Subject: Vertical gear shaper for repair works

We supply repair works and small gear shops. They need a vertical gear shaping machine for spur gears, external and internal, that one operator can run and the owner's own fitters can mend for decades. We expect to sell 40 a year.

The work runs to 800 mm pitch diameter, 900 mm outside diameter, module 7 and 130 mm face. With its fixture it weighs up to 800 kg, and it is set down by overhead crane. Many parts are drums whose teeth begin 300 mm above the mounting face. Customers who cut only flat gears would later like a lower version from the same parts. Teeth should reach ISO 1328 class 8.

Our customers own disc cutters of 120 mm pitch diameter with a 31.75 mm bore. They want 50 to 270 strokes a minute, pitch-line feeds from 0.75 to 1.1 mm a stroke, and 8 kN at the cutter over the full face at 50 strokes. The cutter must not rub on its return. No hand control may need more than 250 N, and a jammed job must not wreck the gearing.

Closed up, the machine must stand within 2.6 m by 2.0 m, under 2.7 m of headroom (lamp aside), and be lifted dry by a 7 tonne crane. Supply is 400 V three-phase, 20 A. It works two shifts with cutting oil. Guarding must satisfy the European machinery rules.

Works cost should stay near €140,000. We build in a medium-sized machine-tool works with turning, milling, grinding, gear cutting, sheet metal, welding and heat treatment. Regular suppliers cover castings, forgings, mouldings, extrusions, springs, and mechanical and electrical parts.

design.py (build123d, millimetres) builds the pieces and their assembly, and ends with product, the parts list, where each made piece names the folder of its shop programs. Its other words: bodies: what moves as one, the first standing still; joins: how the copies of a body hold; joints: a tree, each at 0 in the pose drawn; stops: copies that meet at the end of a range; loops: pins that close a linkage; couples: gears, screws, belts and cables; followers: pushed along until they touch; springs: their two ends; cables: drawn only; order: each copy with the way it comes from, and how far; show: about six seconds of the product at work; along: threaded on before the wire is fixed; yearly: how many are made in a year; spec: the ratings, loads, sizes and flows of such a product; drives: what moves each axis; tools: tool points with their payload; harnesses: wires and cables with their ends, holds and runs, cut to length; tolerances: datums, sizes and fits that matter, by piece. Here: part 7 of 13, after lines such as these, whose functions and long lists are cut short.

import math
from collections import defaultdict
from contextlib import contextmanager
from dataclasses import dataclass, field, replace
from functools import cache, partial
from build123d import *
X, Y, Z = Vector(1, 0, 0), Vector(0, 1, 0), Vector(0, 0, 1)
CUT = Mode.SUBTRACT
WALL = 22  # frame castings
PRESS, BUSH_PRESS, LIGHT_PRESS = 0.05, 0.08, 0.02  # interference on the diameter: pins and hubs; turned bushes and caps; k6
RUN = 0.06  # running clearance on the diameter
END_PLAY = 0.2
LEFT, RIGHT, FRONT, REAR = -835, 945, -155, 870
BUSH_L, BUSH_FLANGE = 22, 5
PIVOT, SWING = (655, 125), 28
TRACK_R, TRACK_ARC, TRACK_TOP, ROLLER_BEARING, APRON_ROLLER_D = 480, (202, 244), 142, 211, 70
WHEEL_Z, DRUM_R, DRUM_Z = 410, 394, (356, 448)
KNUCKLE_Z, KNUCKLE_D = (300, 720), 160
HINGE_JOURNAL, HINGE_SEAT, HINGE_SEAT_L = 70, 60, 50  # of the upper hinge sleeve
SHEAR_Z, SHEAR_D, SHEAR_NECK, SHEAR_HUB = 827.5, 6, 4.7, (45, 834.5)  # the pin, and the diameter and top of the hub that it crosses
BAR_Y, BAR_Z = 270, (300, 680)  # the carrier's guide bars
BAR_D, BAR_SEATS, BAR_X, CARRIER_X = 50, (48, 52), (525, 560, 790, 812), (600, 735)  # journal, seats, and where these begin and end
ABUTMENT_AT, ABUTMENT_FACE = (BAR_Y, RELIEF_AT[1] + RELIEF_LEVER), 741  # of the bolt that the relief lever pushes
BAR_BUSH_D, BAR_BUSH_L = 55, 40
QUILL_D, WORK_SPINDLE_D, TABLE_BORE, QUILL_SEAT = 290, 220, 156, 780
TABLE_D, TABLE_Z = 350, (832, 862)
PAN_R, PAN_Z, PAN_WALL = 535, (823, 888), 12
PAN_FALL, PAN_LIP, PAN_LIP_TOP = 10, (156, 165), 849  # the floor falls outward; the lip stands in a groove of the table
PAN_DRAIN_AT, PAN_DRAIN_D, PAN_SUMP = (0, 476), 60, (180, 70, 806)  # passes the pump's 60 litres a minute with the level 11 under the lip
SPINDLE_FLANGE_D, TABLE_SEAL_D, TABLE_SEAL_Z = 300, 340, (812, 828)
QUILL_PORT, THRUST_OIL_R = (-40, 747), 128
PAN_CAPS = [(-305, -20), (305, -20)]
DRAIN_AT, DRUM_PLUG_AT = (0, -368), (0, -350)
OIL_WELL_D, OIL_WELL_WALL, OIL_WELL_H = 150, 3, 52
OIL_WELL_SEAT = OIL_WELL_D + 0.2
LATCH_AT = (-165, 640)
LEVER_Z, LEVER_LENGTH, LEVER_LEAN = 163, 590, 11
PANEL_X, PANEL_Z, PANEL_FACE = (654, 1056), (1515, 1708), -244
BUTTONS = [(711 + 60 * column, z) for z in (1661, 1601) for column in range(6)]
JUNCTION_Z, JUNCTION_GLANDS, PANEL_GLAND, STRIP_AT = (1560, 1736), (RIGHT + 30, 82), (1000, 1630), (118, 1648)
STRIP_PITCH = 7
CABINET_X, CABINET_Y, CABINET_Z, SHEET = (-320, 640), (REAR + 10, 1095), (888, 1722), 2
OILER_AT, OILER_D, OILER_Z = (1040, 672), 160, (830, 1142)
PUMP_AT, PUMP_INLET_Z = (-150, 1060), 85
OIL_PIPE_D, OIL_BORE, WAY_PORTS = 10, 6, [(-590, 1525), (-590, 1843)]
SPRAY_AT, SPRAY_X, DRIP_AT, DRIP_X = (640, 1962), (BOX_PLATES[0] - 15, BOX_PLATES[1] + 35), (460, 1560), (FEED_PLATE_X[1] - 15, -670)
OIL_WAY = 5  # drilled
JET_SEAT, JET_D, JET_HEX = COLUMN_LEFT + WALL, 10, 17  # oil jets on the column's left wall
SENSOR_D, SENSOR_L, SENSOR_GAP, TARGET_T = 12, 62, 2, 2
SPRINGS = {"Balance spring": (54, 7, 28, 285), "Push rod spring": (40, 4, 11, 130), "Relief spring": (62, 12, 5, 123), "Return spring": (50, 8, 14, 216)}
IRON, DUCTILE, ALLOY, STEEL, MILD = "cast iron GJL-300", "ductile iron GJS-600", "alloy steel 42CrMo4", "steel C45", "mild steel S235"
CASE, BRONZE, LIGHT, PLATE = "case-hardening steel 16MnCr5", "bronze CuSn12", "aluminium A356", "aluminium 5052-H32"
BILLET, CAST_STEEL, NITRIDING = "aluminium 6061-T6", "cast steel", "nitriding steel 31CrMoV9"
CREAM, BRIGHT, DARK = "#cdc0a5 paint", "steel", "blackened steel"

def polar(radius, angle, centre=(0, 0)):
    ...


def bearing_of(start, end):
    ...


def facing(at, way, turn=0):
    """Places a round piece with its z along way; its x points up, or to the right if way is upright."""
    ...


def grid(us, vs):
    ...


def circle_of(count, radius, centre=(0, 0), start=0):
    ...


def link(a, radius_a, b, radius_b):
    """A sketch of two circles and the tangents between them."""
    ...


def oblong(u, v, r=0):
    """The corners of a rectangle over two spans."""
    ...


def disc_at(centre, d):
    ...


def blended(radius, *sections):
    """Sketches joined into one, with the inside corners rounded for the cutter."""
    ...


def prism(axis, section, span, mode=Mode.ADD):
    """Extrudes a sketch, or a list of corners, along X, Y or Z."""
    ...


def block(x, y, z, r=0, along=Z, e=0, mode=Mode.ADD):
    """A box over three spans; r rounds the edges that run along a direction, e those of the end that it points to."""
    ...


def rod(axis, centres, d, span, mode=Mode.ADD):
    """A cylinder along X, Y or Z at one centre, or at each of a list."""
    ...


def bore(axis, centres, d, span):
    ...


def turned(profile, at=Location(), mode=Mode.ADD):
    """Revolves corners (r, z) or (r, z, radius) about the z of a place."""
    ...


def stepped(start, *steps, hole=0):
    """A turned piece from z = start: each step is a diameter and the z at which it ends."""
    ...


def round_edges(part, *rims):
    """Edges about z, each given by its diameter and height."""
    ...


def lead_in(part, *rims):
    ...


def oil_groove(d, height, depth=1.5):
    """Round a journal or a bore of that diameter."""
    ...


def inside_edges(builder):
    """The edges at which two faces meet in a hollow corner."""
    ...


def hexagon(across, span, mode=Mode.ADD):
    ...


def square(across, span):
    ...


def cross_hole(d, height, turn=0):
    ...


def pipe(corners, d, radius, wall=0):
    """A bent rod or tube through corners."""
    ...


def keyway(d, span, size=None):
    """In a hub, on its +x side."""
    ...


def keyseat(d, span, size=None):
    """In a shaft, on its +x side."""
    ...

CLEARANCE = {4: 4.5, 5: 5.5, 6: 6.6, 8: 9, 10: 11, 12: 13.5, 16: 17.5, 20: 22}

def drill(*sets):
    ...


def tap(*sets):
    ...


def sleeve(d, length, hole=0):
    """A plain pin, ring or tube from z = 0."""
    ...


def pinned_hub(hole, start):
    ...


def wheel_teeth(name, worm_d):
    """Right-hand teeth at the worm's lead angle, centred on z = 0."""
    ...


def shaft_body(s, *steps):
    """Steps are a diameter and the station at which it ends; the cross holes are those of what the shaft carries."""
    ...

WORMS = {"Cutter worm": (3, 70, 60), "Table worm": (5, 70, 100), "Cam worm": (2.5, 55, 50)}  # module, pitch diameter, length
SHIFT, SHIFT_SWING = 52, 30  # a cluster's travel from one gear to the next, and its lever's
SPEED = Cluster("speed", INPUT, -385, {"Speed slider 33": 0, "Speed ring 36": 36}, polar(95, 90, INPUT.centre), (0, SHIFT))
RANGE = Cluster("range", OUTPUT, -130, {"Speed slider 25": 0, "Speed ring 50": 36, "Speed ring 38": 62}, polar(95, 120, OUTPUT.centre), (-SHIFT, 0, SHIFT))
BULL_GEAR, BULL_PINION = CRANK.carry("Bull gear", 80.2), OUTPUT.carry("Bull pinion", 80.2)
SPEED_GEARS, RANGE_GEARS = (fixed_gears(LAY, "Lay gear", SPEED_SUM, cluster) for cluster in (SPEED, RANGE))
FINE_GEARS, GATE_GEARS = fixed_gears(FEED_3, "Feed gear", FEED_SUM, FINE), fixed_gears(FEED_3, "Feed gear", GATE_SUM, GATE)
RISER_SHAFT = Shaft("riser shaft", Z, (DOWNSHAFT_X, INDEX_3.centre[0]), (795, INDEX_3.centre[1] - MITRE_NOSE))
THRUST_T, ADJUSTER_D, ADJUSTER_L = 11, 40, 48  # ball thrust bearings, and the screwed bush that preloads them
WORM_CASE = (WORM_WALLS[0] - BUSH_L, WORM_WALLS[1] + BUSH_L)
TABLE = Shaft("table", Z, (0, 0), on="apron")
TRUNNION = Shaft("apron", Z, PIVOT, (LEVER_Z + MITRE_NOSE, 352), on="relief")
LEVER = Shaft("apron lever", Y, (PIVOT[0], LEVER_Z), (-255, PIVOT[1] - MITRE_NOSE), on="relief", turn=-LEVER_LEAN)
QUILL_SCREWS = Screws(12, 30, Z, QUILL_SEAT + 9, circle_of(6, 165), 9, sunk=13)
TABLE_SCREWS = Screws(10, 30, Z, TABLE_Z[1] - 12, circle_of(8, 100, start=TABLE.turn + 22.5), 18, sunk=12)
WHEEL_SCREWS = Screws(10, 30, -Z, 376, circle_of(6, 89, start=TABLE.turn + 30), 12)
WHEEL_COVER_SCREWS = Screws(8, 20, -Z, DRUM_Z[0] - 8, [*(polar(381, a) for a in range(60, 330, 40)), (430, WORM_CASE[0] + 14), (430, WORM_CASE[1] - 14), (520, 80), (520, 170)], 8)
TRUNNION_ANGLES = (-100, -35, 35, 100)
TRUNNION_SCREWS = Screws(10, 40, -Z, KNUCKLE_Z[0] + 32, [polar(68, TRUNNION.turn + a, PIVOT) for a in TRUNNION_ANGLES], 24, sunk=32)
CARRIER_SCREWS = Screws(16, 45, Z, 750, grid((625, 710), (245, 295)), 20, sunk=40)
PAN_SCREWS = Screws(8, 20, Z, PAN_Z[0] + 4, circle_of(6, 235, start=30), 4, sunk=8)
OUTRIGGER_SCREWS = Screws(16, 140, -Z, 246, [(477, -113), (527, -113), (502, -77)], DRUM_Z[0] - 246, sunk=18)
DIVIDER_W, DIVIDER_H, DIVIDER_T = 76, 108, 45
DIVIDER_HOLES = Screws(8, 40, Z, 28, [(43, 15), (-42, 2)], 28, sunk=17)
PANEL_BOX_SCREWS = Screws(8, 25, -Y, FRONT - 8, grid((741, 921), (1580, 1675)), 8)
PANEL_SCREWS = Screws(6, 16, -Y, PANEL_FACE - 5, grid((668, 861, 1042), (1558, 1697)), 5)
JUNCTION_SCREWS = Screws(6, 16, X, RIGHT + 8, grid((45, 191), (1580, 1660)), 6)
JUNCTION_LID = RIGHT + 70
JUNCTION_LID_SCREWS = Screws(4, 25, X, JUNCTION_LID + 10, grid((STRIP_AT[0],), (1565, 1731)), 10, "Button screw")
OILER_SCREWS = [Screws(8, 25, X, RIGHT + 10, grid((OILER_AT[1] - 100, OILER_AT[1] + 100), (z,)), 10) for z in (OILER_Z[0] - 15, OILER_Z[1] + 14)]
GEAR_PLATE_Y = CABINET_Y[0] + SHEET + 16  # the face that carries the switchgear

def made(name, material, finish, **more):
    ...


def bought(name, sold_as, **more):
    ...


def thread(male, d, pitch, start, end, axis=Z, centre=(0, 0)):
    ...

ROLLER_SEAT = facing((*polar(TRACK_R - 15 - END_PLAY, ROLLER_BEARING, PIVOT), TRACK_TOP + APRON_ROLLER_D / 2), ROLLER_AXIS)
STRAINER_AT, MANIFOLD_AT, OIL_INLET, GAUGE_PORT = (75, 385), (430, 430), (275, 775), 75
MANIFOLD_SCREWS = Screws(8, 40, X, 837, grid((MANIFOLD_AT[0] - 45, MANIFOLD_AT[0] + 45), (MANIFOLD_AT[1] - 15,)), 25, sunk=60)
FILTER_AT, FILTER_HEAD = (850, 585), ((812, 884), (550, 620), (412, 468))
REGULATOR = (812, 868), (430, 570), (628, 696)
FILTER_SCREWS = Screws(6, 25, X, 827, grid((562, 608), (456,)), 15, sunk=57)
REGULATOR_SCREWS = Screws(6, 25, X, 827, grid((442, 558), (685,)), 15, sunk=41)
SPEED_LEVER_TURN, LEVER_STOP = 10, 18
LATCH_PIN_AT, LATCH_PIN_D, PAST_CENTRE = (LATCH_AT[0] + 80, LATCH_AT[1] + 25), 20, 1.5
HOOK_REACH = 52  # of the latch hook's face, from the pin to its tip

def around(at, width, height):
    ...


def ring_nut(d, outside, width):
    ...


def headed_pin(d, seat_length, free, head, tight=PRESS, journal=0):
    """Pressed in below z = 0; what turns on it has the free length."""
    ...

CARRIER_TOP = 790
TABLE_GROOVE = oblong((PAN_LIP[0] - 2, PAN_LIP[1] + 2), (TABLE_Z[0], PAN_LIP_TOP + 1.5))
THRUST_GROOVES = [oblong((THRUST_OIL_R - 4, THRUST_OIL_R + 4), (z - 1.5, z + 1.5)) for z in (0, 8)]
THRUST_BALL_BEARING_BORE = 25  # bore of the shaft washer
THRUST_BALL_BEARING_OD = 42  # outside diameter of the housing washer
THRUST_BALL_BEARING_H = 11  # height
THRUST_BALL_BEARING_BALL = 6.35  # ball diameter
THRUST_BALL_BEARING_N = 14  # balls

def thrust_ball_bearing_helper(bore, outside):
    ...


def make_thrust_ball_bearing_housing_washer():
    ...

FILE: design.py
def make_thrust_ball_bearing_shaft_washer():
    """With the balls in their cage."""
    middle, ball = (THRUST_BALL_BEARING_BORE + THRUST_BALL_BEARING_OD) / 4, THRUST_BALL_BEARING_BALL
    with BuildPart() as ring:
        add(Location((0, 0, THRUST_BALL_BEARING_H), (180, 0, 0)) * thrust_ball_bearing_helper(THRUST_BALL_BEARING_BORE, THRUST_BALL_BEARING_OD - 0.2))
        turned(oblong((middle - 0.58 * ball, middle + 0.58 * ball), (THRUST_BALL_BEARING_H / 2 - 0.175 * ball, THRUST_BALL_BEARING_H - 1)))
        with Locations((0, 0, THRUST_BALL_BEARING_H / 2)), PolarLocations(middle, THRUST_BALL_BEARING_N):
            Sphere(ball / 2)
    return ring.part


for member, maker, grams in (("housing washer", make_thrust_ball_bearing_housing_washer, 22), ("shaft washer", make_thrust_ball_bearing_shaft_washer, 38)):
    bought(f"Thrust {member}", "single-direction axial ball bearing, 25 x 42 x 11, 18 kN", material="bearing steel 100Cr6", finish=BRIGHT, grams=grams)(maker)


@made("Worm adjuster", BRONZE, "bronze", threads=[thread(True, ADJUSTER_D, 1.5, 0, ADJUSTER_L - 10)])
def make_worm_adjuster():
    """The worm's rear bearing; screwed in, it takes the end play out of both thrust bearings."""
    with BuildPart() as adjuster:
        stepped(0, (ADJUSTER_D, ADJUSTER_L - 10))
        lead_in(adjuster, (ADJUSTER_D, 0))
        hexagon(32, (ADJUSTER_L - 10, ADJUSTER_L))
        bore(Z, (0, 0), 25, (0, ADJUSTER_L))
    return adjuster.part


@bought("Worm lock nut", "shaft nut KM8, M40x1.5", material=STEEL, finish=DARK, grams=85, threads=[thread(False, ADJUSTER_D, 1.5, 0, 9)])
def make_worm_lock_nut():
    return ring_nut(ADJUSTER_D, 58, 9)


@made("Wheel cover", MILD, CREAM)
def make_wheel_cover():
    heights = (DRUM_Z[0] - 8, DRUM_Z[0])
    with BuildPart() as cover:
        rod(Z, (0, 0), 2 * DRUM_R, heights)
        prism(Z, [(300, WORM_CASE[0]), (451, WORM_CASE[0]), (451, 60), (574, 60), (574, 190), (455, 190), (455, WORM_CASE[1]), (300, WORM_CASE[1])], heights)
        bore(Z, (0, 0), OIL_WELL_SEAT, heights)
        bore(Z, DRUM_PLUG_AT, 20, heights)
        drill(WHEEL_COVER_SCREWS)
    return cover.part


@made("Oil well tube", MILD, CREAM)
def make_oil_well_tube():
    """Stands in the work spindle's bore, and keeps the oil in which the table worm dips."""
    return sleeve(OIL_WELL_D, OIL_WELL_H, OIL_WELL_D - 2 * OIL_WELL_WALL)


@made("Quill", IRON, BRIGHT)
def make_quill():
    with BuildPart() as quill:
        stepped(448 + END_PLAY, (QUILL_D - 0.04, QUILL_SEAT), (360, QUILL_SEAT + 22), hole=WORK_SPINDLE_D)
        bore(Z, (0, 0), WORK_SPINDLE_D + 16, (550, 690))  # what leaves the upper journal stands here over the lower one
        oil_groove(QUILL_D, QUILL_PORT[1], 3)
        oil_groove(WORK_SPINDLE_D, QUILL_PORT[1])
        bore(Y, (0, QUILL_PORT[1]), OIL_WAY, (-QUILL_D / 2, 0))
        bore(Z, (0, -THRUST_OIL_R), OIL_WAY - 1, (QUILL_PORT[1], QUILL_SEAT + 22))
        drill(QUILL_SCREWS)
    return quill.part


@made("Thrust ring", BRONZE, "bronze")
def make_thrust_ring():
    """Oil comes up from the quill into its lower groove, and through the holes into the upper one."""
    with BuildPart() as ring:
        stepped(0, (298, 8), hole=WORK_SPINDLE_D + 0.2)
        for groove in THRUST_GROOVES:
            turned(groove, mode=CUT)
        bore(Z, circle_of(6, THRUST_OIL_R, start=30), OIL_WAY, (0, 8))
    return ring.part


@bought("Table seal", "rotary shaft seal 300 x 340 x 16, type A, nbr", material="NBR rubber", finish="black rubber", grams=520)
def make_table_seal():
    return sleeve(TABLE_SEAL_D, TABLE_SEAL_Z[1] - TABLE_SEAL_Z[0], SPINDLE_FLANGE_D)


@made("Drip sleeve", MILD, DARK)
def make_drip_sleeve():
    """Leads the coolant that runs down the work spindle's bore into the oil well's tube, past the worm's bath."""
    rim, spout = (TABLE_BORE + BUSH_PRESS) / 2, OIL_WELL_D / 2 - 2 * OIL_WELL_WALL
    with BuildPart() as funnel:
        turned([(spout - 4, -12), (spout, -12), (spout, 0), (rim, 0), (rim, 16), (rim - 2, 16), (spout - 4, 5)])
        lead_in(funnel, (2 * rim, 16))
    return funnel.part


@made("Work spindle", DUCTILE, BRIGHT)
def make_work_spindle():
    with BuildPart() as spindle:
        stepped(WHEEL_Z - 21, (200 - RUN, 448), (WORK_SPINDLE_D - RUN, QUILL_SEAT + 30), (SPINDLE_FLANGE_D, TABLE_Z[0]), hole=TABLE_BORE)
        keyseat(200, (394, 444))
        tap(*map(unturned, (TABLE_SCREWS, WHEEL_SCREWS)))
    return spindle.part


def unturned(screws):
    """A set of the table's screws in the table's own frame."""
    return replace(screws, centres=[polar(math.hypot(*c), bearing_of((0, 0), c) - TABLE.turn) for c in screws.centres])


@made("Table", IRON, BRIGHT)
def make_table():
    low, top = TABLE_Z
    with BuildPart() as table:
        turned([(TABLE_BORE / 2, low), (150, low), (150, low + 10), (TABLE_D / 2, low + 10), (TABLE_D / 2, top - 6, 3), (138, top - 6), (135, top), (TABLE_BORE / 2, top)])
        turned(TABLE_GROOVE, mode=CUT)
        bore(Z, circle_of(8, 115), 16, (low, top))  # M16, for fixtures
        drill(unturned(TABLE_SCREWS))
    return table.part


@made("Table wheel", IRON, BRIGHT)
def make_table_wheel():
    with BuildPart() as wheel:
        wheel_teeth("Table wheel", WORMS["Table worm"][1])
        stepped(0, (280, 448 - WHEEL_Z))
        turned([(140, -23), (140, -2, 8), (315, -2, 8), (315, -23)], mode=CUT)
        bore(Z, (0, 0), 200, (-40, 40))
        keyway(200, (-40, 40))
    return wheel.part


@made("Wheel clamp ring", STEEL, DARK)
def make_wheel_clamp_ring():
    with BuildPart() as ring:
        stepped(WHEEL_Z - 34, (250, WHEEL_Z - 22), hole=TABLE_BORE)
        drill(unturned(WHEEL_SCREWS))
    return ring.part


PAN_HANDLE = facing((*polar(PAN_R, 208), 858), (*polar(1, 208), 0))


@made("Pan", IRON, CREAM, inside="#9a9ca0 paint")
def make_pan():
    low, top = PAN_Z
    floor = low + PAN_WALL
    with BuildPart() as pan:
        turned([(PAN_LIP[0], TABLE_SEAL_Z[0]), (183, TABLE_SEAL_Z[0]), (183, low), (285, low), (PAN_R - 25, low - PAN_FALL), (PAN_R - 18, low - 12), (PAN_R, low - 12, 10), (PAN_R, top, 4),
                (PAN_R - PAN_WALL, top, 4), (PAN_R - PAN_WALL, floor - PAN_FALL, 10), (285, floor), (PAN_LIP[1], floor), (PAN_LIP[1], PAN_LIP_TOP), (PAN_LIP[0], PAN_LIP_TOP)])
        bore(Z, (0, 0), TABLE_SEAL_D, TABLE_SEAL_Z)
        block((-42, 28), (-PAN_R + 4, DRAIN_AT[1] + 30), (792, low), 14, -Z, 8)
        block((-12, 112), (-PAN_R - 3, -PAN_R + 12), (843, 869), 4, Y)
        rod(Z, PAN_CAPS, 140, (low, floor + 8))
        block(*around(PAN_DRAIN_AT, PAN_SUMP[0] + 20, PAN_SUMP[1] + 20), (PAN_SUMP[2] - 11, low), 35)
        block(*around(PAN_DRAIN_AT, *PAN_SUMP[:2]), (PAN_SUMP[2], top), 25, mode=CUT)
        turned([(0, -26), (22, -26), (22, 6), (0, 6)], PAN_HANDLE)
        turned([(0, -20), (10, -20), (10, 6), (0, 6)], PAN_HANDLE, CUT)
        bore(Z, PAN_CAPS, 100, (low - PAN_FALL, top))
        bore(Z, PAN_DRAIN_AT, PAN_DRAIN_D, (790, low))
        bore(Z, DRAIN_AT, 28.5, (792, 808))
        drill(PAN_SCREWS)
    return pan.part


@made("Pan cap", "cast iron", BRIGHT)
def make_pan_cap():
    with BuildPart() as cap:
        turned([(0, -14), (50 + BUSH_PRESS / 2, -14), (50 + BUSH_PRESS / 2, 0), (66, 0), (66, 10, 3), (48, 12), (46, 18), (0, 18)])
    return cap.part


@made("Pan handle", MILD, CREAM, threads=[thread(True, 20, 2.5, -12, 1)])
def make_pan_handle():
    with BuildPart() as handle:
        turned([(0, -12), (10, -12), (10, 1), (8, 1), (8, 6), (15, 6), (17, 130, 6), (0, 130)])
    return handle.part


@made("Pan stay", MILD, CREAM)
def make_pan_stay():
    return sleeve(28, 808 - 453, 20)


@made("Hinge sleeve", STEEL, BRIGHT)
def make_hinge_sleeve():
    """The apron's upper pivot; the table's drive passes through it."""
    seat, journal = (HINGE_SEAT + PRESS, 1 - HINGE_SEAT_L), (HINGE_JOURNAL - RUN, CARRIER_TOP - KNUCKLE_Z[1])
    with BuildPart() as pivot:
        stepped(seat[1], (seat[0], 0), journal, hole=30)
        bore(Z, (0, 0), 35, (journal[1] - BUSH_L - 2, journal[1]))
        lead_in(pivot, seat, journal)
    return pivot.part


@made("Trunnion", STEEL, CREAM)
def make_trunnion():
    with BuildPart() as trunnion:
        shaft_body(TRUNNION, (25 - RUN, 256), (60 - RUN, KNUCKLE_Z[0]), (KNUCKLE_D, DRUM_Z[0]))
        drill(replace(TRUNNION_SCREWS, seat=TRUNNION_SCREWS.seat - TRUNNION.span[0], centres=[polar(68, a) for a in TRUNNION_ANGLES]))
    return trunnion.part


@made("Carrier", IRON, CREAM)
def make_carrier():
    """Holds the apron's hinge, and slides on two bars for the relief."""
    with BuildPart() as carrier:
        block((585, 725), (30, 260), (102, 245), 16)
        rod(Z, PIVOT, KNUCKLE_D, (240, KNUCKLE_Z[0]))
        block(CARRIER_X, (PIVOT[1], 240), (240, KNUCKLE_Z[0] - 2))
        block(CARRIER_X, (225, 315), (240, 730), 10)
        rod(Y, LEVER.centre, 80, (-190, 40))
        block((615, 695), (-180, 40), (102, LEVER_Z), 10)
        block((600, 710), (PIVOT[1] - 74, PIVOT[1] + 56), (102, LEVER_Z + 74), 10, mode=CUT)
        bore(Z, PIVOT, 60, (255, KNUCKLE_Z[0]))
        bore(Z, PIVOT, 26, (230, 260))
        bore(Y, LEVER.centre, 25, (-190, 60))
        bore(Y, LEVER.centre, 35, (-190, -190 + BUSH_L))
        bore(X, (PIVOT[1] - 3, LEVER_Z + 64), 18, (700, 730))
        bore(X, grid((BAR_Y,), BAR_Z), BAR_BUSH_D, CARRIER_X)
        bore(X, (BAR_Y, 490), SPRINGS["Relief spring"][0] + 2, (600, 660))
        rod(X, ABUTMENT_AT, 50, (CARRIER_X[1], ABUTMENT_FACE))
        bore(X, ABUTMENT_AT, 20, (700, ABUTMENT_FACE))
        tap(CARRIER_SCREWS)
    return carrier.part


@made("Carrier cap", IRON, CREAM)
def make_carrier_cap():
    with BuildPart() as cap:
        rod(Z, PIVOT, KNUCKLE_D, (KNUCKLE_Z[1] + END_PLAY, 842))
        prism(Z, blended(12, disc_at(PIVOT, KNUCKLE_D), [(600, PIVOT[1]), (735, PIVOT[1]), (735, 315, 10), (600, 315, 10)]), (730, CARRIER_TOP))
        bore(Z, PIVOT, 138, (CARRIER_TOP, 842))  # the rim guards the hinge gear
        bore(Z, RISER_SHAFT.centre, 150, (CARRIER_TOP, 842))
        block((PIVOT[0] - 20, PIVOT[0] + 20), (PIVOT[1] - KNUCKLE_D, PIVOT[1] + KNUCKLE_D), (SHEAR_Z - 6.5, 842), mode=CUT)  # the shear pin's way in and out
        bore(Z, PIVOT, HINGE_JOURNAL, (KNUCKLE_Z[1], 842))
        drill(CARRIER_SCREWS)
    return cap.part


@made("Guide bar", STEEL, BRIGHT)
def make_guide_bar():
    """Stepped, so that only its ends are tight in the bed, and its journal passes both bushes untouched."""
    (first, last), ends = (d + PRESS for d in BAR_SEATS), [x - BAR_X[0] for x in BAR_X[1:]]
    with BuildPart() as bar:
        stepped(0, *zip((first, BAR_D - RUN, last), ends))
        lead_in(bar, (first, 0), (BAR_D - RUN, ends[0]), (last, ends[1]), (last, ends[2]))
    return bar.part


@bought("Carrier bush", "wrapped plain bush ISO 3547 50 x 55 x 40, PTFE-lined bronze, runs dry", material=BRONZE, finish="bronze", grams=125)
def make_carrier_bush():
    return sleeve(BAR_BUSH_D, BAR_BUSH_L, BAR_D)


@made("Outrigger", DUCTILE, CREAM)
def make_outrigger():
    lug = [tuple((ROLLER_SEAT * Pos(0, y, z)).position)[:2] + (4,) for y, z in ((-20, 0), (20, 0), (20, -28), (-20, -28))]
    with BuildPart() as outrigger:
        prism(Z, [(225, -175, 10), (548, -135, 10), (548, -57, 10), (457, -57), (225, -86, 10)], (228, 305))
        block((457, 548), (-135, -57), (300, DRUM_Z[0]), 10)
        prism(Z, lug, (154, 230))
        turned([(0, -28), (11, -28), (11, 0), (0, 0)], ROLLER_SEAT, CUT)
        drill(OUTRIGGER_SCREWS)
    return outrigger.part


@made("Apron roller", CASE, DARK)
def make_apron_roller():
    return sleeve(APRON_ROLLER_D, 30, NEEDLE_BEARING_OD - LIGHT_PRESS)  # N6, for the drawn cup


NEEDLE_BEARING_BORE = 25  # shaft diameter, inside the needles
NEEDLE_BEARING_OD = 32  # outside diameter, once pressed in
NEEDLE_BEARING_L = 20  # width
NEEDLE_BEARING_NEEDLE = 2.5  # needle diameter
NEEDLE_BEARING_N = 26  # needles
NEEDLE_BEARING_WALL = 1.0  # cup wall


@bought("Needle bearing", "needle roller sleeve in a drawn shell, 25 x 32 x 20, 19 kN", material="bearing steel 100Cr6", finish=BRIGHT, grams=33)
def make_needle_bearing():
    middle, room = (NEEDLE_BEARING_BORE + NEEDLE_BEARING_NEEDLE) / 2, NEEDLE_BEARING_L - 2 * NEEDLE_BEARING_WALL
    with BuildPart() as bearing:
        Cylinder(NEEDLE_BEARING_OD / 2, NEEDLE_BEARING_L)
        fillet(bearing.edges().filter_by(GeomType.CIRCLE), 0.8 * NEEDLE_BEARING_WALL)  # drawn and rolled over
        Cylinder(NEEDLE_BEARING_BORE / 2 + 0.2 * NEEDLE_BEARING_NEEDLE, NEEDLE_BEARING_L, mode=CUT)
        with PolarLocations(middle, NEEDLE_BEARING_N):
            Cylinder(NEEDLE_BEARING_NEEDLE / 2 - 0.01, room - 1.6)
    return Pos(0, 0, NEEDLE_BEARING_L / 2) * bearing.part


@made("Apron roller pin", CASE, BRIGHT)
def make_apron_roller_pin():
    return headed_pin(22, 28, 30 + 2 * END_PLAY, 40, journal=NEEDLE_BEARING_BORE - 0.01)  # h6, the needles run on it


@made("Apron lever", DUCTILE, CREAM)
def make_apron_lever():
    stations = [(0, 15, 38, 15), (120, 22, 30, 13), (350, 60, 19, 11), (LEVER_LENGTH, 110, 11, 9)]  # along, out, half width, half thickness
    with BuildPart() as lever:
        for along, out, width, thickness in stations:
            with BuildSketch(Plane.YZ.offset(along)), Locations((0, out + 1)):
                Ellipse(width, thickness)
        loft()
        turned([(0, 0), (55, 0), (55, 33, 8), (22.5, 33), (22.5, 52), (0, 52)])
        with Locations((LEVER_LENGTH, 0, 111)):
            Sphere(22)
        bore(Z, (0, 0), 25, (0, 60))
        bore(X, (0, 40), 8, (-25, 25))
    return lever.part


@made("Latch lever", CAST_STEEL, CREAM)
def make_latch_lever():
    with BuildPart() as lever:
        stepped(0, (45, 25))
        pipe([(0, 0, 12.5), (85, 0, 12.5), (92, -340, 12.5)], 20, 35)
        fillet(inside_edges(lever), 2)
        with Locations((92, -340, 12.5)):
            Sphere(14)
        pinned_hub(25, 25)
    return lever.part


@made("Latch hook", STEEL, DARK)
def make_latch_hook():
    """Its face draws the nose 12 up the ledge, goes past centre on the pin, and stops with its arm against it."""
    pin = (LATCH_AT[0] - LATCH_PIN_AT[0], LATCH_AT[1] - LATCH_PIN_AT[1])
    normal, arm = bearing_of((0, 0), pin) + PAST_CENTRE, pin[1] + LATCH_PIN_D / 2
    touch = polar(LATCH_PIN_D / 2 - 0.04, normal, pin)
    root, tip = polar((arm - touch[1]) / math.sin(math.radians(normal - 90)), normal - 90, touch), polar(HOOK_REACH, normal + 90, touch)
    with BuildPart() as hook:
        prism(Z, blended(6, [(0, 18), (-122, 8, 8), (*polar(20, normal, tip), 6), (*tip, 3), root, (0, arm)], disc_at((0, 0), 48)), (0, 18))
        stepped(0, (45, 20))
        pinned_hub(25, 20)
    return hook.part


# Controls
@made("Panel box", LIGHT, CREAM)
def make_panel_box():
    with BuildPart() as box:
        block(PANEL_X, (PANEL_FACE, -100), PANEL_Z, 18, Y, 12)
        prism(X, [(PANEL_FACE, PANEL_Z[0]), (PANEL_FACE + 25, PANEL_Z[0]), (PANEL_FACE, 1545)], PANEL_X, CUT)
        block((PANEL_X[0], RIGHT + 0.5), (FRONT, -90), PANEL_Z, mode=CUT)
        block((PANEL_X[0] + 24, PANEL_X[1] - 22), (PANEL_FACE, FRONT - 8), (1566, 1689), 8, Y, mode=CUT)
        block((RIGHT + 10, PANEL_X[1] - 22), (PANEL_FACE, -110), (1566, 1689), 8, Y, mode=CUT)
        bore(Y, PANEL_GLAND, 16, (-110, -100))
        drill(PANEL_BOX_SCREWS)
        tap(PANEL_SCREWS)
    return box.part


@made("Panel", PLATE, CREAM)
def make_panel():
    with BuildPart() as panel:
        block(PANEL_X, (PANEL_FACE - 5, PANEL_FACE), (1546, PANEL_Z[1]), 16, Y)
        bore(Y, BUTTONS, 30.5, (PANEL_FACE - 5, PANEL_FACE))  # 30 mm devices
        drill(PANEL_SCREWS)
    return panel.part


OPERATOR = dict(material="PA6", finish="black plastic", grams=90, threads=[thread(True, 30, 1.5, 0, 14)])


def operator(grip, blocks=1):
    """A 30 mm device, put through the panel from behind; z = 0 is the panel's back."""
    with BuildPart() as device:
        block((-20, 20), (-18, 18), (-30 - 22 * blocks, -8), 3)
        stepped(-8, (38, 0), (30, 14), (24, 20))
        if grip:
            block((-13, 13), (-4, 4), (20, 34), 2)
    return device.part


@bought("Push button", "push button 30 mm, 1 NO + 1 NC, 240 V 6 A", **OPERATOR)
def make_push_button():
    return operator(False)


@bought("Selector", "selector switch 30 mm, 2 positions, 240 V 6 A", **OPERATOR)
def make_selector():
    return operator(True)


@bought("Stop switch", "emergency stop button 30 mm, 2 NC, 240 V 6 A", **OPERATOR)
def make_stop_switch():
    return operator(False, blocks=2)


@bought("Stop head", "emergency stop button 30 mm, 2 NC, 240 V 6 A", material="PA6", finish="#d8483c plastic", grams=15)
def make_stop_head():
    with BuildPart() as head:
        turned([(12, 16), (19, 16), (19, 27, 6), (0, 29), (0, 20), (12, 20)])
    return head.part


@bought("Bezel ring", "bezel ring M30x1.5 for 30 mm devices", material="zinc", finish="chrome", grams=20, threads=[thread(False, 30, 1.5, 0, 7)])
def make_bezel_ring():
    with BuildPart() as ring:
        prism(Z, circle_of(8, 20, start=22.5), (0, 7))
        Hole(15)
    return ring.part


def legend(up, down, half):
    with BuildPart() as plate:
        block((-down, up), (-half, half), (0, 1), 3)
        Hole(15.25)
    return plate.part


@bought("Legend plate", "legend plate for 30 mm devices", material="aluminium", finish="black paint", grams=4)
def make_legend_plate():
    return legend(28, 18, 22)


@bought("Stop legend", "yellow legend plate for a 30 mm stop button", material="aluminium", finish="#e3c44a paint", grams=7)
def make_stop_legend():
    return legend(30, 30, 30)


@bought("Blank plug", "closing plug for a 30 mm hole", material="zinc", finish=CREAM, grams=40, threads=[thread(True, 30, 1.5, 0, -13)])
def make_blank_plug():
    with BuildPart() as plug:
        turned([(0, -13), (15, -13), (15, 0), (21, 0), (21, 4, 2), (0, 4)])
    return plug.part


def knob(d, height, stud):
    with BuildPart() as grip:
        turned([(0, -12), (stud / 2, -12), (stud / 2, 0), (0.3 * d, 0), (0.22 * d, 0.45 * height), (d / 2, 0.55 * height), (d / 2, height, 3), (0, height)])
    return grip.part


@bought("Door knob", "knob 25 mm with M8 stud", material=MILD, finish=DARK, grams=50, threads=[thread(True, 8, 1.25, 0, -12)])
def make_door_knob():
    return knob(25, 28, 8)


@bought("Rotary switch", "rotary switch with a 56 mm knob, M20 bush, 240 V 6 A", material="zinc", finish="#55575a paint", grams=200, threads=[thread(True, 20, 1, 0, -12)])
def make_rotary_switch():
    with BuildPart() as switch:
        add(knob(56, 22, 20))
        block((-22, 22), (-5, 5), (22, 34), 4)
    return switch.part


@bought("Cut selector", "rotary cam switch with knob, M30 bush, 240 V 10 A", material="PA6", finish="black plastic", grams=200, threads=[thread(True, 30, 1.5, 0, -20)])
def make_cut_selector():
    with BuildPart() as switch:
        turned([(0, -20), (15, -20), (15, 0), (32, 0), (32, 8), (18, 12), (18, 32), (23, 34), (23, 58, 5), (0, 58)])
    return switch.part

def hand_lever(corners, cluster):
    """A hub whose stem passes the column's wall, with a bent arm. The notch in its back runs on a stop pin."""
    margin = math.degrees(math.asin(3.02 / LEVER_STOP))
    first, last = 180 - cluster.detents[-1] * SHIFT_SWING / SHIFT - margin, 180 - cluster.detents[0] * SHIFT_SWING / SHIFT + margin
    with BuildPart() as lever:
        turned([(0, 0), (23, 0), (23, 9), (17, 12, 2), (17, 36, 5), (0, 36)])
        pipe(corners, 12, 18)
        fillet(inside_edges(lever), 2)
        with BuildPart(mode=CUT) as notch:
            prism(Z, [(0, 0), polar(40, first), polar(40, last)], (-2, 7))
            bore(Z, (0, 0), 27, (-2, 7))
            fillet(notch.edges(), 1)
        stepped(-WALL - 29, (25 - RUN, 0))
        cross_hole(8, -WALL - END_PLAY - 18, SHIFT_ARM_TURN[cluster.name])
    return lever.part


RANGE_ARM = [(0, 0, 22), (0, -40, 22), (0, -92, 70), (0, -92, 150)]
SPEED_ARM = [(0, 0, 22), (0, -60, 22), (0, -100, 34)]
SHIFT_ARM, SHIFT_ARM_TURN = 100, {"speed": 5, "range": -18}


@made("Range lever", CAST_STEEL, DARK, threads=[thread(True, 12, 1.75, 132, 150, Z, RANGE_ARM[-1][:2])])
def make_range_lever():
    return hand_lever(RANGE_ARM, RANGE)


@made("Speed lever", CAST_STEEL, DARK)
def make_speed_lever():
    return hand_lever(SPEED_ARM, SPEED)


@made("Shift arm", STEEL, DARK)
def make_shift_arm():
    with BuildPart() as arm:
        prism(Z, blended(8, link((0, 0), 15, (SHIFT_ARM, 0), 8), disc_at((0, 0), 45)), (2, 8))
        stepped(0, (45, 8))
        pinned_hub(25, 8)
        bore(Z, (SHIFT_ARM, 0), 6, (0, 8))
    return arm.part


@bought("Ball knob", "ball knob 40 mm, M12, black", material="bakelite", finish="black plastic", grams=42, threads=[thread(False, 12, 1.75, 0, 20)])
def make_ball_knob():
    with BuildPart() as ball:
        with Locations((0, 0, 17)):
            Sphere(20)
        split(bisect_by=Plane.XY)
        bore(Z, (0, 0), 12, (0, 20))
    return ball.part


@bought("Sensor", "inductive safety sensor M12x1, flush, 4 mm, 2 wires, 24 V", material="brass", finish="chrome", grams=35, threads=[thread(True, SENSOR_D, 1, 0, 8 - SENSOR_L)])
def make_sensor():
    """z = 0 is the sensing face."""
    with BuildPart() as sensor:
        stepped(-SENSOR_L, (10, 8 - SENSOR_L), (SENSOR_D, 0))
    return sensor.part


@made("Sensor target", MILD, "zinc steel")
def make_sensor_target():
    """Steel on the aluminium door: the sensor is sure of it to 3.2, and stands 2 from it."""
    return sleeve(2 * SENSOR_D, TARGET_T)


@bought("Sensor nut", "thin nut M12x1", material="brass", finish="chrome", grams=4, threads=[thread(False, SENSOR_D, 1, 0, 4)])
def make_sensor_nut():
    with BuildPart() as thin:
        hexagon(17, (0, 4))
        Hole(SENSOR_D / 2)
    return thin.part


@bought("Counter", "preset counter 144 x 72, five digits, 24 V", material="ABS", finish="black plastic", grams=450, threads=[thread(False, 4, 0.7, 0, 6, Z, (x, 0)) for x in (-39, 39)])
def make_counter():
    keys = [(x, y, 10) for x in (-4, -20) for y in (57, 44, 31, 18, 5)] + [(x, y, 20) for x in (-4, -20) for y in (-22, -46)]
    with BuildPart() as counter:
        block((-34, 34), (-69, 69), (-90, 0))
        block((-43, 43), (-75, 75), (0, 8))
        chamfer(counter.edges().group_by(Axis.Z)[-1], 3)
        bore(Z, circle_of(2, 39), 4, (0, 6))
        block((-31, 31), (-68, 68), (5, 8), mode=CUT)
        block((10, 25), (2, 62), (4, 5), mode=CUT)
        for x in (11, 19):  # its two lamps
            block((x, x + 6), (-36, -28), (4, 5), mode=CUT)
        for x, y, width in keys:
            block((x - 5, x + 5), (y - width / 2, y + width / 2), (5, 6))
    return counter.part


@made("Junction box", BILLET, CREAM)
def make_junction_box():
    with BuildPart() as box:
        block((RIGHT + 2, JUNCTION_LID), (56, 180), JUNCTION_Z, 14, X)
        prism(X, blended(8, oblong((56, 180), JUNCTION_Z, 14), oblong((35, 201), (JUNCTION_Z[0], 1672), 8)), (RIGHT + 2, RIGHT + 8))
        block((RIGHT + 2, JUNCTION_LID), (62, 174), (1570, 1726), 8, X, mode=CUT)
        bore(Z, JUNCTION_GLANDS, 16, JUNCTION_Z)
        drill(JUNCTION_SCREWS)
        tap(JUNCTION_LID_SCREWS)
    return box.part


@made("Junction lid", BILLET, CREAM)
def make_junction_lid():
    with BuildPart() as lid:
        block((JUNCTION_LID, JUNCTION_LID + 10), (56, 180), JUNCTION_Z, 14, X, 2)
        drill(JUNCTION_LID_SCREWS)
    return lid.part


@bought("Terminal strip", "terminal strip 12-way, 400 V 10 A", material="PA6", finish="white plastic", grams=45)
def make_terminal_strip():
    with BuildPart() as strip:
        block((-10, 10), (-51, 51), (0, 16), 2)
        bore(Z, grid((-5, 5), [STRIP_PITCH * (k - 5.5) for k in range(12)]), 4, (11, 16))
        bore(Z, circle_of(2, 45, start=90), CLEARANCE[4], (0, 16))
    return strip.part


CABLE_D, POWER_CABLE_D = 8, 9.6


@bought("Gland M16", "GLAND M16")
def make_gland_m16():
    with BuildPart() as gland:
        turned([(0, -8), (8, -8), (8, 0), (7.6, 0), (7.6, 5.5), (10.6, 5.5), (10.6, 19), (7.6, 25), (0, 25)])
        hexagon(19, (0, 3.5))
        Hole(CABLE_D / 2)
    return gland.part


@bought("Gland M20", "brass cable gland M20 x 1.5, cable 7 to 13 mm, IP68", material="brass", finish="chrome", grams=47, threads=[thread(True, 20, 1.5, 0, -7)])
def make_gland_m20():
    with BuildPart() as gland:
        turned([(0, -7), (10, -7), (10, 15), (11.5, 15), (11.5, 20), (8.5, 24), (0, 24)])
        for heights in ((0, 5.8), (7, 15)):
            hexagon(24, heights)
        Hole(POWER_CABLE_D / 2)
    return gland.part


@bought("Lock nut M20", "brass lock nut M20 x 1.5", material="brass", finish="chrome", grams=4, threads=[thread(False, 20, 1.5, 0, 3)])
def make_lock_nut():
    with BuildPart() as thin:
        hexagon(24, (0, 3))
        Hole(10)
    return thin.part


@bought("Grommet", "rubber sleeve grommet for a 50 mm hole", material="rubber", finish="black rubber", grams=18)
def make_grommet():
    with BuildPart() as grommet:
        stepped(-22, (GROMMET_D, 0), (GROMMET_D + 8, 3), hole=GROMMET_D - 6)
    return grommet.part


TIE_MOUNT_H = 6


def tie_saddle():
    """The bundle lies along x."""
    square(11, (2, TIE_MOUNT_H))
    block((-2.8, 2.8), (-6, 6), (3, 4.8), mode=CUT)


@bought("Tie mount", "cable tie mount 28 x 28, adhesive", material="PA6", finish="black plastic", grams=3)
def make_tie_mount():
    with BuildPart() as mount:
        block((-14, 14), (-14, 14), (0, 3), 3)
        tie_saddle()
    return mount.part


@bought("Magnet mount", "cable tie mount on a pot magnet 28, holds 70 N", material=MILD, finish="zinc steel", grams=15)
def make_magnet_mount():
    with BuildPart() as mount:
        stepped(0, (28, 3))
        tie_saddle()
    return mount.part


LAMP_FOOT, LAMP_EYE_D, LAMP_EYE_T = 52, 40, 10
LAMP_JOINTS = [Vector(at) for at in ((0, 0, 115), (130, -110, 330), (280, -145, 580), (380, -157, 705))]
LAMP_WAYS = [Z, *((b - a).normalized() for a, b in zip(LAMP_JOINTS, LAMP_JOINTS[1:])), Vector(0.3, -1, 0.2).normalized()]  # of post, arms and shade
LAMP_AXES = [a.cross(b).normalized() for a, b in zip(LAMP_WAYS, LAMP_WAYS[1:])]
LAMP_MEMBERS = {"Lamp lower arm": (-70, 45), "Lamp middle arm": (-80, 80), "Lamp upper arm": (-80, 80), "Lamp shade": (-120, 45)}  # with the range of each
LAMP_SOLD_AS = "machine lamp on a screwed foot, three arms with four friction hinges, 24 V 40 W"


def lamp_eye(k, side):
    """Half of a knuckle: side -1 ends the member before it, and has the clamp bolt with its knob; side 1 begins the next."""
    way = LAMP_WAYS[k + (side > 0)] * side
    with BuildPart(mode=Mode.PRIVATE) as eye:
        prism(Z, link((0, 0), LAMP_EYE_D / 2, (36, 0), 6), sorted((0, side * LAMP_EYE_T)))
        turned([(0, 30), (12, 30), (12, 66), (8, 72), (0, 72)], facing((0, 0, 0), X))
        if side > 0:
            bore(Z, (0, 0), 8.1, (0, LAMP_EYE_T))
        else:
            stepped(-LAMP_EYE_T - 4, (15, -LAMP_EYE_T), (8, LAMP_EYE_T), (18, LAMP_EYE_T + 6), (28, LAMP_EYE_T + 16))
    add(eye.part.moved(Plane(LAMP_JOINTS[k], way, LAMP_AXES[k]).location))


@bought("Work lamp", LAMP_SOLD_AS, material=MILD, finish=CREAM, grams=700)
def make_work_lamp():
    with BuildPart() as foot:
        stepped(0, (76, 6), (30, LAMP_FOOT))
        lamp_eye(0, -1)
        bore(Z, circle_of(2, 28, start=90), CLEARANCE[6], (0, 6))
    return foot.part


def lamp_arm(k):
    with BuildPart() as arm:
        lamp_eye(k, 1)
        turned(oblong((0, 8), (60, (LAMP_JOINTS[k + 1] - LAMP_JOINTS[k]).length - 60)), facing(LAMP_JOINTS[k], LAMP_WAYS[k + 1]))
        lamp_eye(k + 1, -1)
    return arm.part


@bought("Lamp lower arm", LAMP_SOLD_AS, material=MILD, finish=CREAM, grams=450)
def make_lamp_lower_arm():
    return lamp_arm(0)


@bought("Lamp middle arm", LAMP_SOLD_AS, material=MILD, finish=CREAM, grams=470)
def make_lamp_middle_arm():
    return lamp_arm(1)


@bought("Lamp upper arm", LAMP_SOLD_AS, material=MILD, finish=CREAM, grams=380)
def make_lamp_upper_arm():
    return lamp_arm(2)


@bought("Lamp shade", LAMP_SOLD_AS, material=MILD, finish=CREAM, grams=400)
def make_lamp_shade():
    with BuildPart() as shade:
        lamp_eye(3, 1)
        turned([(0, 45), (22, 45, 6), (24, 90), (55, 135), (58, 165), (56, 165), (53, 136), (0, 95)], facing(LAMP_JOINTS[-1], LAMP_WAYS[-1]))
    return shade.part


# Oil and coolant
@bought("Sight glass", "oil sight glass M60x2", material="aluminium", finish="black plastic", grams=180, threads=[thread(True, 60, 2, 0, -14)])
def make_sight_glass():
    with BuildPart() as glass:
        turned([(0, -14), (30, -14), (30, 0), (42, 0), (42, 7, 3), (27, 7), (25, 3), (0, 3)])
    return glass.part


@bought("Filler breather", "filler plug with breather M20x1.5", material="aluminium", finish="aluminium", grams=45, threads=[thread(True, 20, 1.5, 0, -14)])
def make_filler_breather():
    with BuildPart() as breather:
        stepped(-14, (20, 0), (18, 16), (36, 30))
        fillet(round_edges(breather, (36, 30)), 4)
        hexagon(27, (0, 8))
        bore(Z, (0, 0), 10, (-14, 20))
        cross_hole(4, 12)
    return breather.part


@bought("Oil plug", "screw plug with collar M20x1.5", material=MILD, finish=CREAM, grams=70, threads=[thread(True, 20, 1.5, 0, -14)])
def make_oil_plug():
    with BuildPart() as plug:
        stepped(-14, (20, 0), (38, 6))
        hexagon(10, (-2, 6), CUT)
    return plug.part


def oiler_end(screws, heights, port):
    with BuildPart() as end:
        web = oblong((RIGHT, OILER_AT[0]), (OILER_AT[1] - 70, OILER_AT[1] + 70)), oblong((RIGHT, RIGHT + 10), (OILER_AT[1] - 115, OILER_AT[1] + 115))
        prism(Z, blended(8, *web, *(link(OILER_AT, OILER_D / 2 + 6, at, 12) for at in OILER_RODS)), heights)
        block((RIGHT, RIGHT + 10), *around((OILER_AT[1], screws.centres[0][1]), 230, 28))
        spigot = (heights[0], heights[1] + 6) if port < 20 else (heights[0] - 6, heights[1])
        rod(Z, OILER_AT, JAR_SPIGOT, spigot)
        bore(Z, OILER_RODS, CLEARANCE[8], heights)
        bore(Z, OILER_AT, port, spigot)
        drill(screws)
    return end.part


OILER_RODS = circle_of(2, OILER_D / 2 + 8, OILER_AT, -40)
OILER_PIPE = [(*OILER_AT, OILER_Z[0] - 3), (*OILER_AT, OIL_INLET[1]), (RIGHT + 45, OILER_AT[1] - 110, OIL_INLET[1]), (RIGHT + 45, *OIL_INLET), (RIGHT - 30, *OIL_INLET)], 10, 20, 2


@made("Oiler base", BILLET, CREAM, threads=[thread(False, 10, 1, OILER_Z[0] - 18, OILER_Z[0], Z, OILER_AT)])
def make_oiler_base():
    return oiler_end(OILER_SCREWS[0], (OILER_Z[0] - 18, OILER_Z[0]), 10)


@made("Oiler top", BILLET, CREAM)
def make_oiler_top():
    return oiler_end(OILER_SCREWS[1], (OILER_Z[1], OILER_Z[1] + 16), 20)


@made("Oiler jar", "acrylic", "#1d3a17 plastic")
def make_oiler_jar():
    return sleeve(OILER_D, OILER_Z[1] - OILER_Z[0] - 2 * JAR_GAP, OILER_D - 10)


JAR_GAP, JAR_SPIGOT = 2.5, OILER_D - 15  # each leaves a gasket of 3 squeezed


@bought("Jar gasket", "NBR angle ring 145 x 3 for sight jars", material="rubber", finish="black rubber", grams=12)
def make_jar_gasket():
    with BuildPart() as gasket:
        stepped(0, (OILER_D + 2, 3), (JAR_SPIGOT + 6, 6), hole=JAR_SPIGOT)
    return gasket.part


@bought("Oiler rod", "ROD M8x365")
def make_oiler_rod():
    with BuildPart() as tie:
        stepped(-365, (8, 0))
    return tie.part


@made("Oiler pipe", MILD, CREAM, threads=[thread(True, 10, 1, OILER_Z[0] - 18, OILER_Z[0] - 3, Z, OILER_AT)])
def make_oiler_pipe():
    with BuildPart() as line:
        pipe(*OILER_PIPE)
    return line.part


@bought("Oil strainer", "oil strainer in a flanged bowl, 240 mm", material="cast iron", finish="#33363c paint", grams=7000)
def make_oil_strainer():
    with BuildPart() as strainer:
        turned([(0, 0), (125, 0), (125, 10), (100, 10), (100, 70, 25), (18, 74), (18, 86), (0, 86)])
        bore(Z, circle_of(3, 112), CLEARANCE[8], (0, 10))
    return strainer.part


@bought("Oil manifold", "oil manifold with relief valve and two solenoid metering pumps, 20 bar, 24 V 20 W", material="aluminium", finish=CREAM, grams=3500,
        threads=[thread(False, 13.16, 1.337, 35, 21, X, (0, GAUGE_PORT))])
def make_oil_manifold():
    with BuildPart() as manifold:
        block((-35, 35), (-100, 100), (0, 85), 4)
        rod(X, grid((-78, 78), (60,)), 36, (-120, 70))
        rod(X, grid((-78, 78), (60,)), 16, (-140, 88))
        bore(X, (0, GAUGE_PORT), 13.16, (20, 35))
        drill(replace(MANIFOLD_SCREWS, way=Z, seat=MANIFOLD_SCREWS.grip, centres=grid((-15,), (-45, 45))))
    return manifold.part


@bought("Oil gauge", "pressure gauge 80 mm, 0 to 25 bar, G1/4 on a stand pipe", material="stainless steel 304", finish="white paint", grams=300, threads=[thread(True, 13.16, 1.337, 0, -12)])
def make_oil_gauge():
    with BuildPart() as gauge:
        stepped(-12, (13.16, 0), (18, 60))
        rod(X, (0, 95), 80, (-11.5, 18.5))
        bore(X, (0, 95), 72, (15.5, 18.5))
    return gauge.part


@bought("Line filter", "in-line oil filter with a drain on its bowl, 25 micron, 25 bar", material="aluminium", finish="aluminium", grams=900)
def make_line_filter():
    """Its inlet stub seals on the manifold's end."""
    with BuildPart() as head:
        block(*FILTER_HEAD, 8, X, 3)
        rod(Y, (FILTER_AT[0], MANIFOLD_AT[1]), 22, (MANIFOLD_AT[0] + 100, FILTER_HEAD[1][0]))
        rod(Z, FILTER_AT, 64, (FILTER_HEAD[2][0] - 14, FILTER_HEAD[2][0]))
        turned([(0, 0), (28, 0), (28, -110, 22), (6, -110), (6, -126), (0, -126)], Pos(*FILTER_AT, FILTER_HEAD[2][0] - 14))
        drill(FILTER_SCREWS)
    return head.part


REGULATOR_PORT = (912, REGULATOR[1][0] + 15, 650)  # for a gauge, on a lug


@bought("Oil regulator", "oil pressure reducing valve, 5 to 20 bar, two outlets", material=MILD, finish="#33363c paint", grams=2600,
        threads=[thread(False, 13.16, 1.337, REGULATOR_PORT[1], REGULATOR_PORT[1] - 13, Y, REGULATOR_PORT[::2])])
def make_oil_regulator():
    (_, face), (front, _), (low, _) = REGULATOR
    x, y, z = REGULATOR_PORT
    with BuildPart() as valve:
        block(*REGULATOR, 5, X, 3)
        prism(Y, link((face - 20, z), 14, (x, z), 14), (front - 5, y))
        turned([(0, 0), (17, 0), (17, 14), (8, 14), (8, 22), (20, 22), (20, 38, 4), (0, 38)], facing((846, 498, low), -Z))
        bore(Y, (x, z), 13.16, (y - 14, y))
        drill(REGULATOR_SCREWS)
    return valve.part


@bought("Oil divider", "progressive oil divider, three sections", material=MILD, finish=CREAM, grams=1900)
def make_oil_divider():
    """Its sections lie one after the other along x."""
    across = (-DIVIDER_W / 2, DIVIDER_W / 2)
    with BuildPart() as divider:
        block((-DIVIDER_H / 2, DIVIDER_H / 2), across, (0, DIVIDER_T), 2)
        for x in (-40, -19, 1, 31):  # the seams of its sections
            block((x - 0.5, x + 0.5), across, (DIVIDER_T - 1, DIVIDER_T), mode=CUT)
        rod(Z, [*grid((-36, -12, 12), (-24,)), (-30, 22), (12, 14)], 15, (0, 72))
        rod(Y, grid((-30, 14), (22,)), 16, (-56, 54))
        drill(DIVIDER_HOLES)
    return divider.part


def oil_pipe(span, jets):
    """Bonded into a blind hole, which shuts its far end. A jet is a station and the angle that it points at."""
    with BuildPart() as line:
        stepped(0, (OIL_PIPE_D, span[1] - span[0]), hole=OIL_BORE)
        for station, angle in jets:
            with Locations(facing((*polar(4, angle), station - span[0]), (*polar(1, angle), 0))):
                Cylinder(1, 6, mode=CUT)
    return line.part


@made("Spray pipe", MILD, BRIGHT)
def make_spray_pipe():
    return oil_pipe(SPRAY_X, [(s.station + 12 * s.way, 175) for s in SPEED_GEARS] + [(s.station + 12 * s.way, 150) for s in (*RANGE_GEARS, BULL_PINION)])


@made("Drip pipe", MILD, BRIGHT)
def make_drip_pipe():
    return oil_pipe(DRIP_X, [(s.station + 8 * s.way, 180) for s in FINE_GEARS])


def oil_jet(length):
    """The hose comes to its hexagon on -x; the oil leaves by a hole on +x, near the shut tip."""
    with BuildPart() as jet:
        stepped(-WALL, (JET_D, 0), (8, length))
        prism(Z, circle_of(6, JET_HEX / math.sqrt(3), start=30), (0, 20))
        bore(Z, (0, 0), 3, (10, length - 3))
        bore(X, (0, 12), 3, (-JET_HEX, 0))
        bore(X, (0, length - 5), 1.5, (0, 4))
    return jet.part


@bought("Suction strainer", "suction strainer 60 mm with a magnet foot", material=MILD, finish="zinc steel", grams=220)
def make_suction_strainer():
    with BuildPart() as strainer:
        stepped(0, (40, 8), (60, 36), (20, 50))
    return strainer.part


@bought("Hose coupling", "hose coupling M16x1.5 with check valve", material="brass", finish="brass", grams=70, threads=[thread(True, 16, 1.5, 0, -12)])
def make_hose_coupling():
    with BuildPart() as coupling:
        stepped(-12, (16, 0), (20, 40), hole=13)
        block((-1, 1), (-7, 7), (34, 40))  # the valve's guide
    return coupling.part


COOLANT_PUMP = "side-mounted coolant pump, 60 L/min, 370 W, 400 V"


BASKET, BASKET_AT = (420, 330, 110), (120, 590)  # under the pan's drain


@made("Chip basket", "steel DC01", CREAM)
def make_chip_basket():
    """Keeps the chips from the pump; the oil leaves by the holes in its long sides."""
    length, width, depth = BASKET
    with BuildPart() as basket:
        tray(*BASKET)
        bore(Y, grid(range(30 - length // 2, length // 2 - 20, 20), (depth - 40, depth - 20)), 4, (-width, width))
    return basket.part


@bought("Coolant pump", COOLANT_PUMP, material="cast iron", finish="black paint", grams=32000, threads=[thread(False, 16, 1.5, 560, 551, Z, (105, 0))])
def make_coolant_pump():
    """z = 0 is the floor; the inlet's flange lies on the bed, toward -y."""
    wall = REAR - PUMP_AT[1]
    with BuildPart() as pump:
        turned([(0, 45), (85, 45), (115, 90, 15), (115, 165, 20), (38, 190), (38, 385), (86, 440, 30), (86, 655), (90, 655), (90, 700, 15), (0, 705)])
        rod(Y, (0, PUMP_INLET_Z), 70, (wall, 0))
        prism(Y, link((-55, PUMP_INLET_Z), 42, (55, PUMP_INLET_Z), 42), (wall, wall + 14))
        rod(X, (-40, 120), 48, (0, 300))
        rod(X, (-40, 120), 70, (170, 260))
        rod(Z, (215, -40), 44, (120, 205))
        rod(Y, (280, 120), 56, (-100, 45))
        block((70, 125), (-35, 35), (490, 560), 8, X)  # terminal box
        bore(Z, (105, 0), 16, (520, 560))
        bore(Y, (0, PUMP_INLET_Z), 50, (wall, -60))
        bore(Y, grid((-55, 55), (PUMP_INLET_Z,)), CLEARANCE[10], (wall, wall + 14))
    return pump.part


@bought("Lubricating pump", "gear pump unit on an IEC 80 B5 motor, 0.55 kW, 400 V, 6 L/min", material="aluminium", finish="#7d858c paint", grams=14000,
        threads=[thread(False, 16, 1.5, -20, -11, X, (104, 142))])
def make_lubricating_pump():
    with BuildPart() as pump:
        turned([(0, -90), (45, -90), (45, -20), (65, -20), (65, 0), (100, 0), (100, 12), (62, 12), (62, 60), (92, 75), (92, 185, 35), (0, 195)])
        block((40, 245), (-8, 8), (130, 160), 4, X)
        block((-20, 70), (80, 118), (120, 165), 6, Y)
        bore(X, (104, 142), 16, (-20, 20))
        bore(Z, circle_of(4, 82.5, start=45), 12, (0, 12))
    return pump.part


# Cabinet
def channel(width, depth, t):
    """A U of sheet with bends of one thickness' radius."""
    w = width / 2
    return [(-w, depth), (-w, 0, 2 * t), (w, 0, 2 * t), (w, depth), (w - t, depth), (w - t, t, t), (t - w, t, t), (t - w, depth)]


def tray(height, width, depth, t=SHEET):
    """A sheet with four sides folded up; height lies along x."""
    prism(Y, channel(height, depth, t), (2 * t - width / 2, width / 2 - 2 * t))
    prism(X, channel(width, depth, t), (2 * t - height / 2, height / 2 - 2 * t))


CABINET_AT, CABINET_W, CABINET_H = (sum(CABINET_X) / 2, sum(CABINET_Z) / 2), CABINET_X[1] - CABINET_X[0], CABINET_Z[1] - CABINET_Z[0]
FLANGE_W, HANDLE_AT, PILOT_AT, SIDE_BOX_AT = 90, (-275, 1490), (1040, 1606), (972, 1050)
ENTRIES = {"supply": ((-180, 990), 20), "main motor": ((250, 990), 20), "oil pump": ((604, 1012), 20)}  # in the roof, with the glands' threads
SIDE_WAY, GROMMET_D, NIPPLE_AT, NIPPLE_D, SIDE_BOX = (1000, 1040), 50, (700, SIDE_BOX_AT[0]), 60, (346, 122, 120)
DOOR_FACE, DOOR_LATCH_AT = CABINET_Y[1] + 30.5, (-190, CABINET_AT[1])
GASKET_T, GASKET_SQUEEZE, CLINCH_D = 5, 1.5, 6.4
CABINET_TRAY = CABINET_H, CABINET_W, CABINET_Y[1] - CABINET_Y[0] - SHEET
ISOLATOR_AT, CROSSBAR_AT, HANDLE_PIVOT, HANDLE_DRUM = (-115, 1470), (61, 77), (41, 9), (50, 16)  # crossbar and pivot: above each unit's middle, and off its foot
BAIL_D, BAIL_R, BAIL_SWING, BAIL_X, BAIL_PIN_X = 10, 90, 36, (-195, -234, -286), -205  # its end in the shaft, its crank and its tip
BAIL_AXIS = GEAR_PLATE_Y + CROSSBAR_AT[1], ISOLATOR_AT[1] + CROSSBAR_AT[0]
HANDLE_AXIS, BAIL_TIP = (CABINET_Y[1] + HANDLE_PIVOT[1], HANDLE_AT[1] + HANDLE_PIVOT[0]), polar(BAIL_R, BAIL_SWING / 2, BAIL_AXIS)
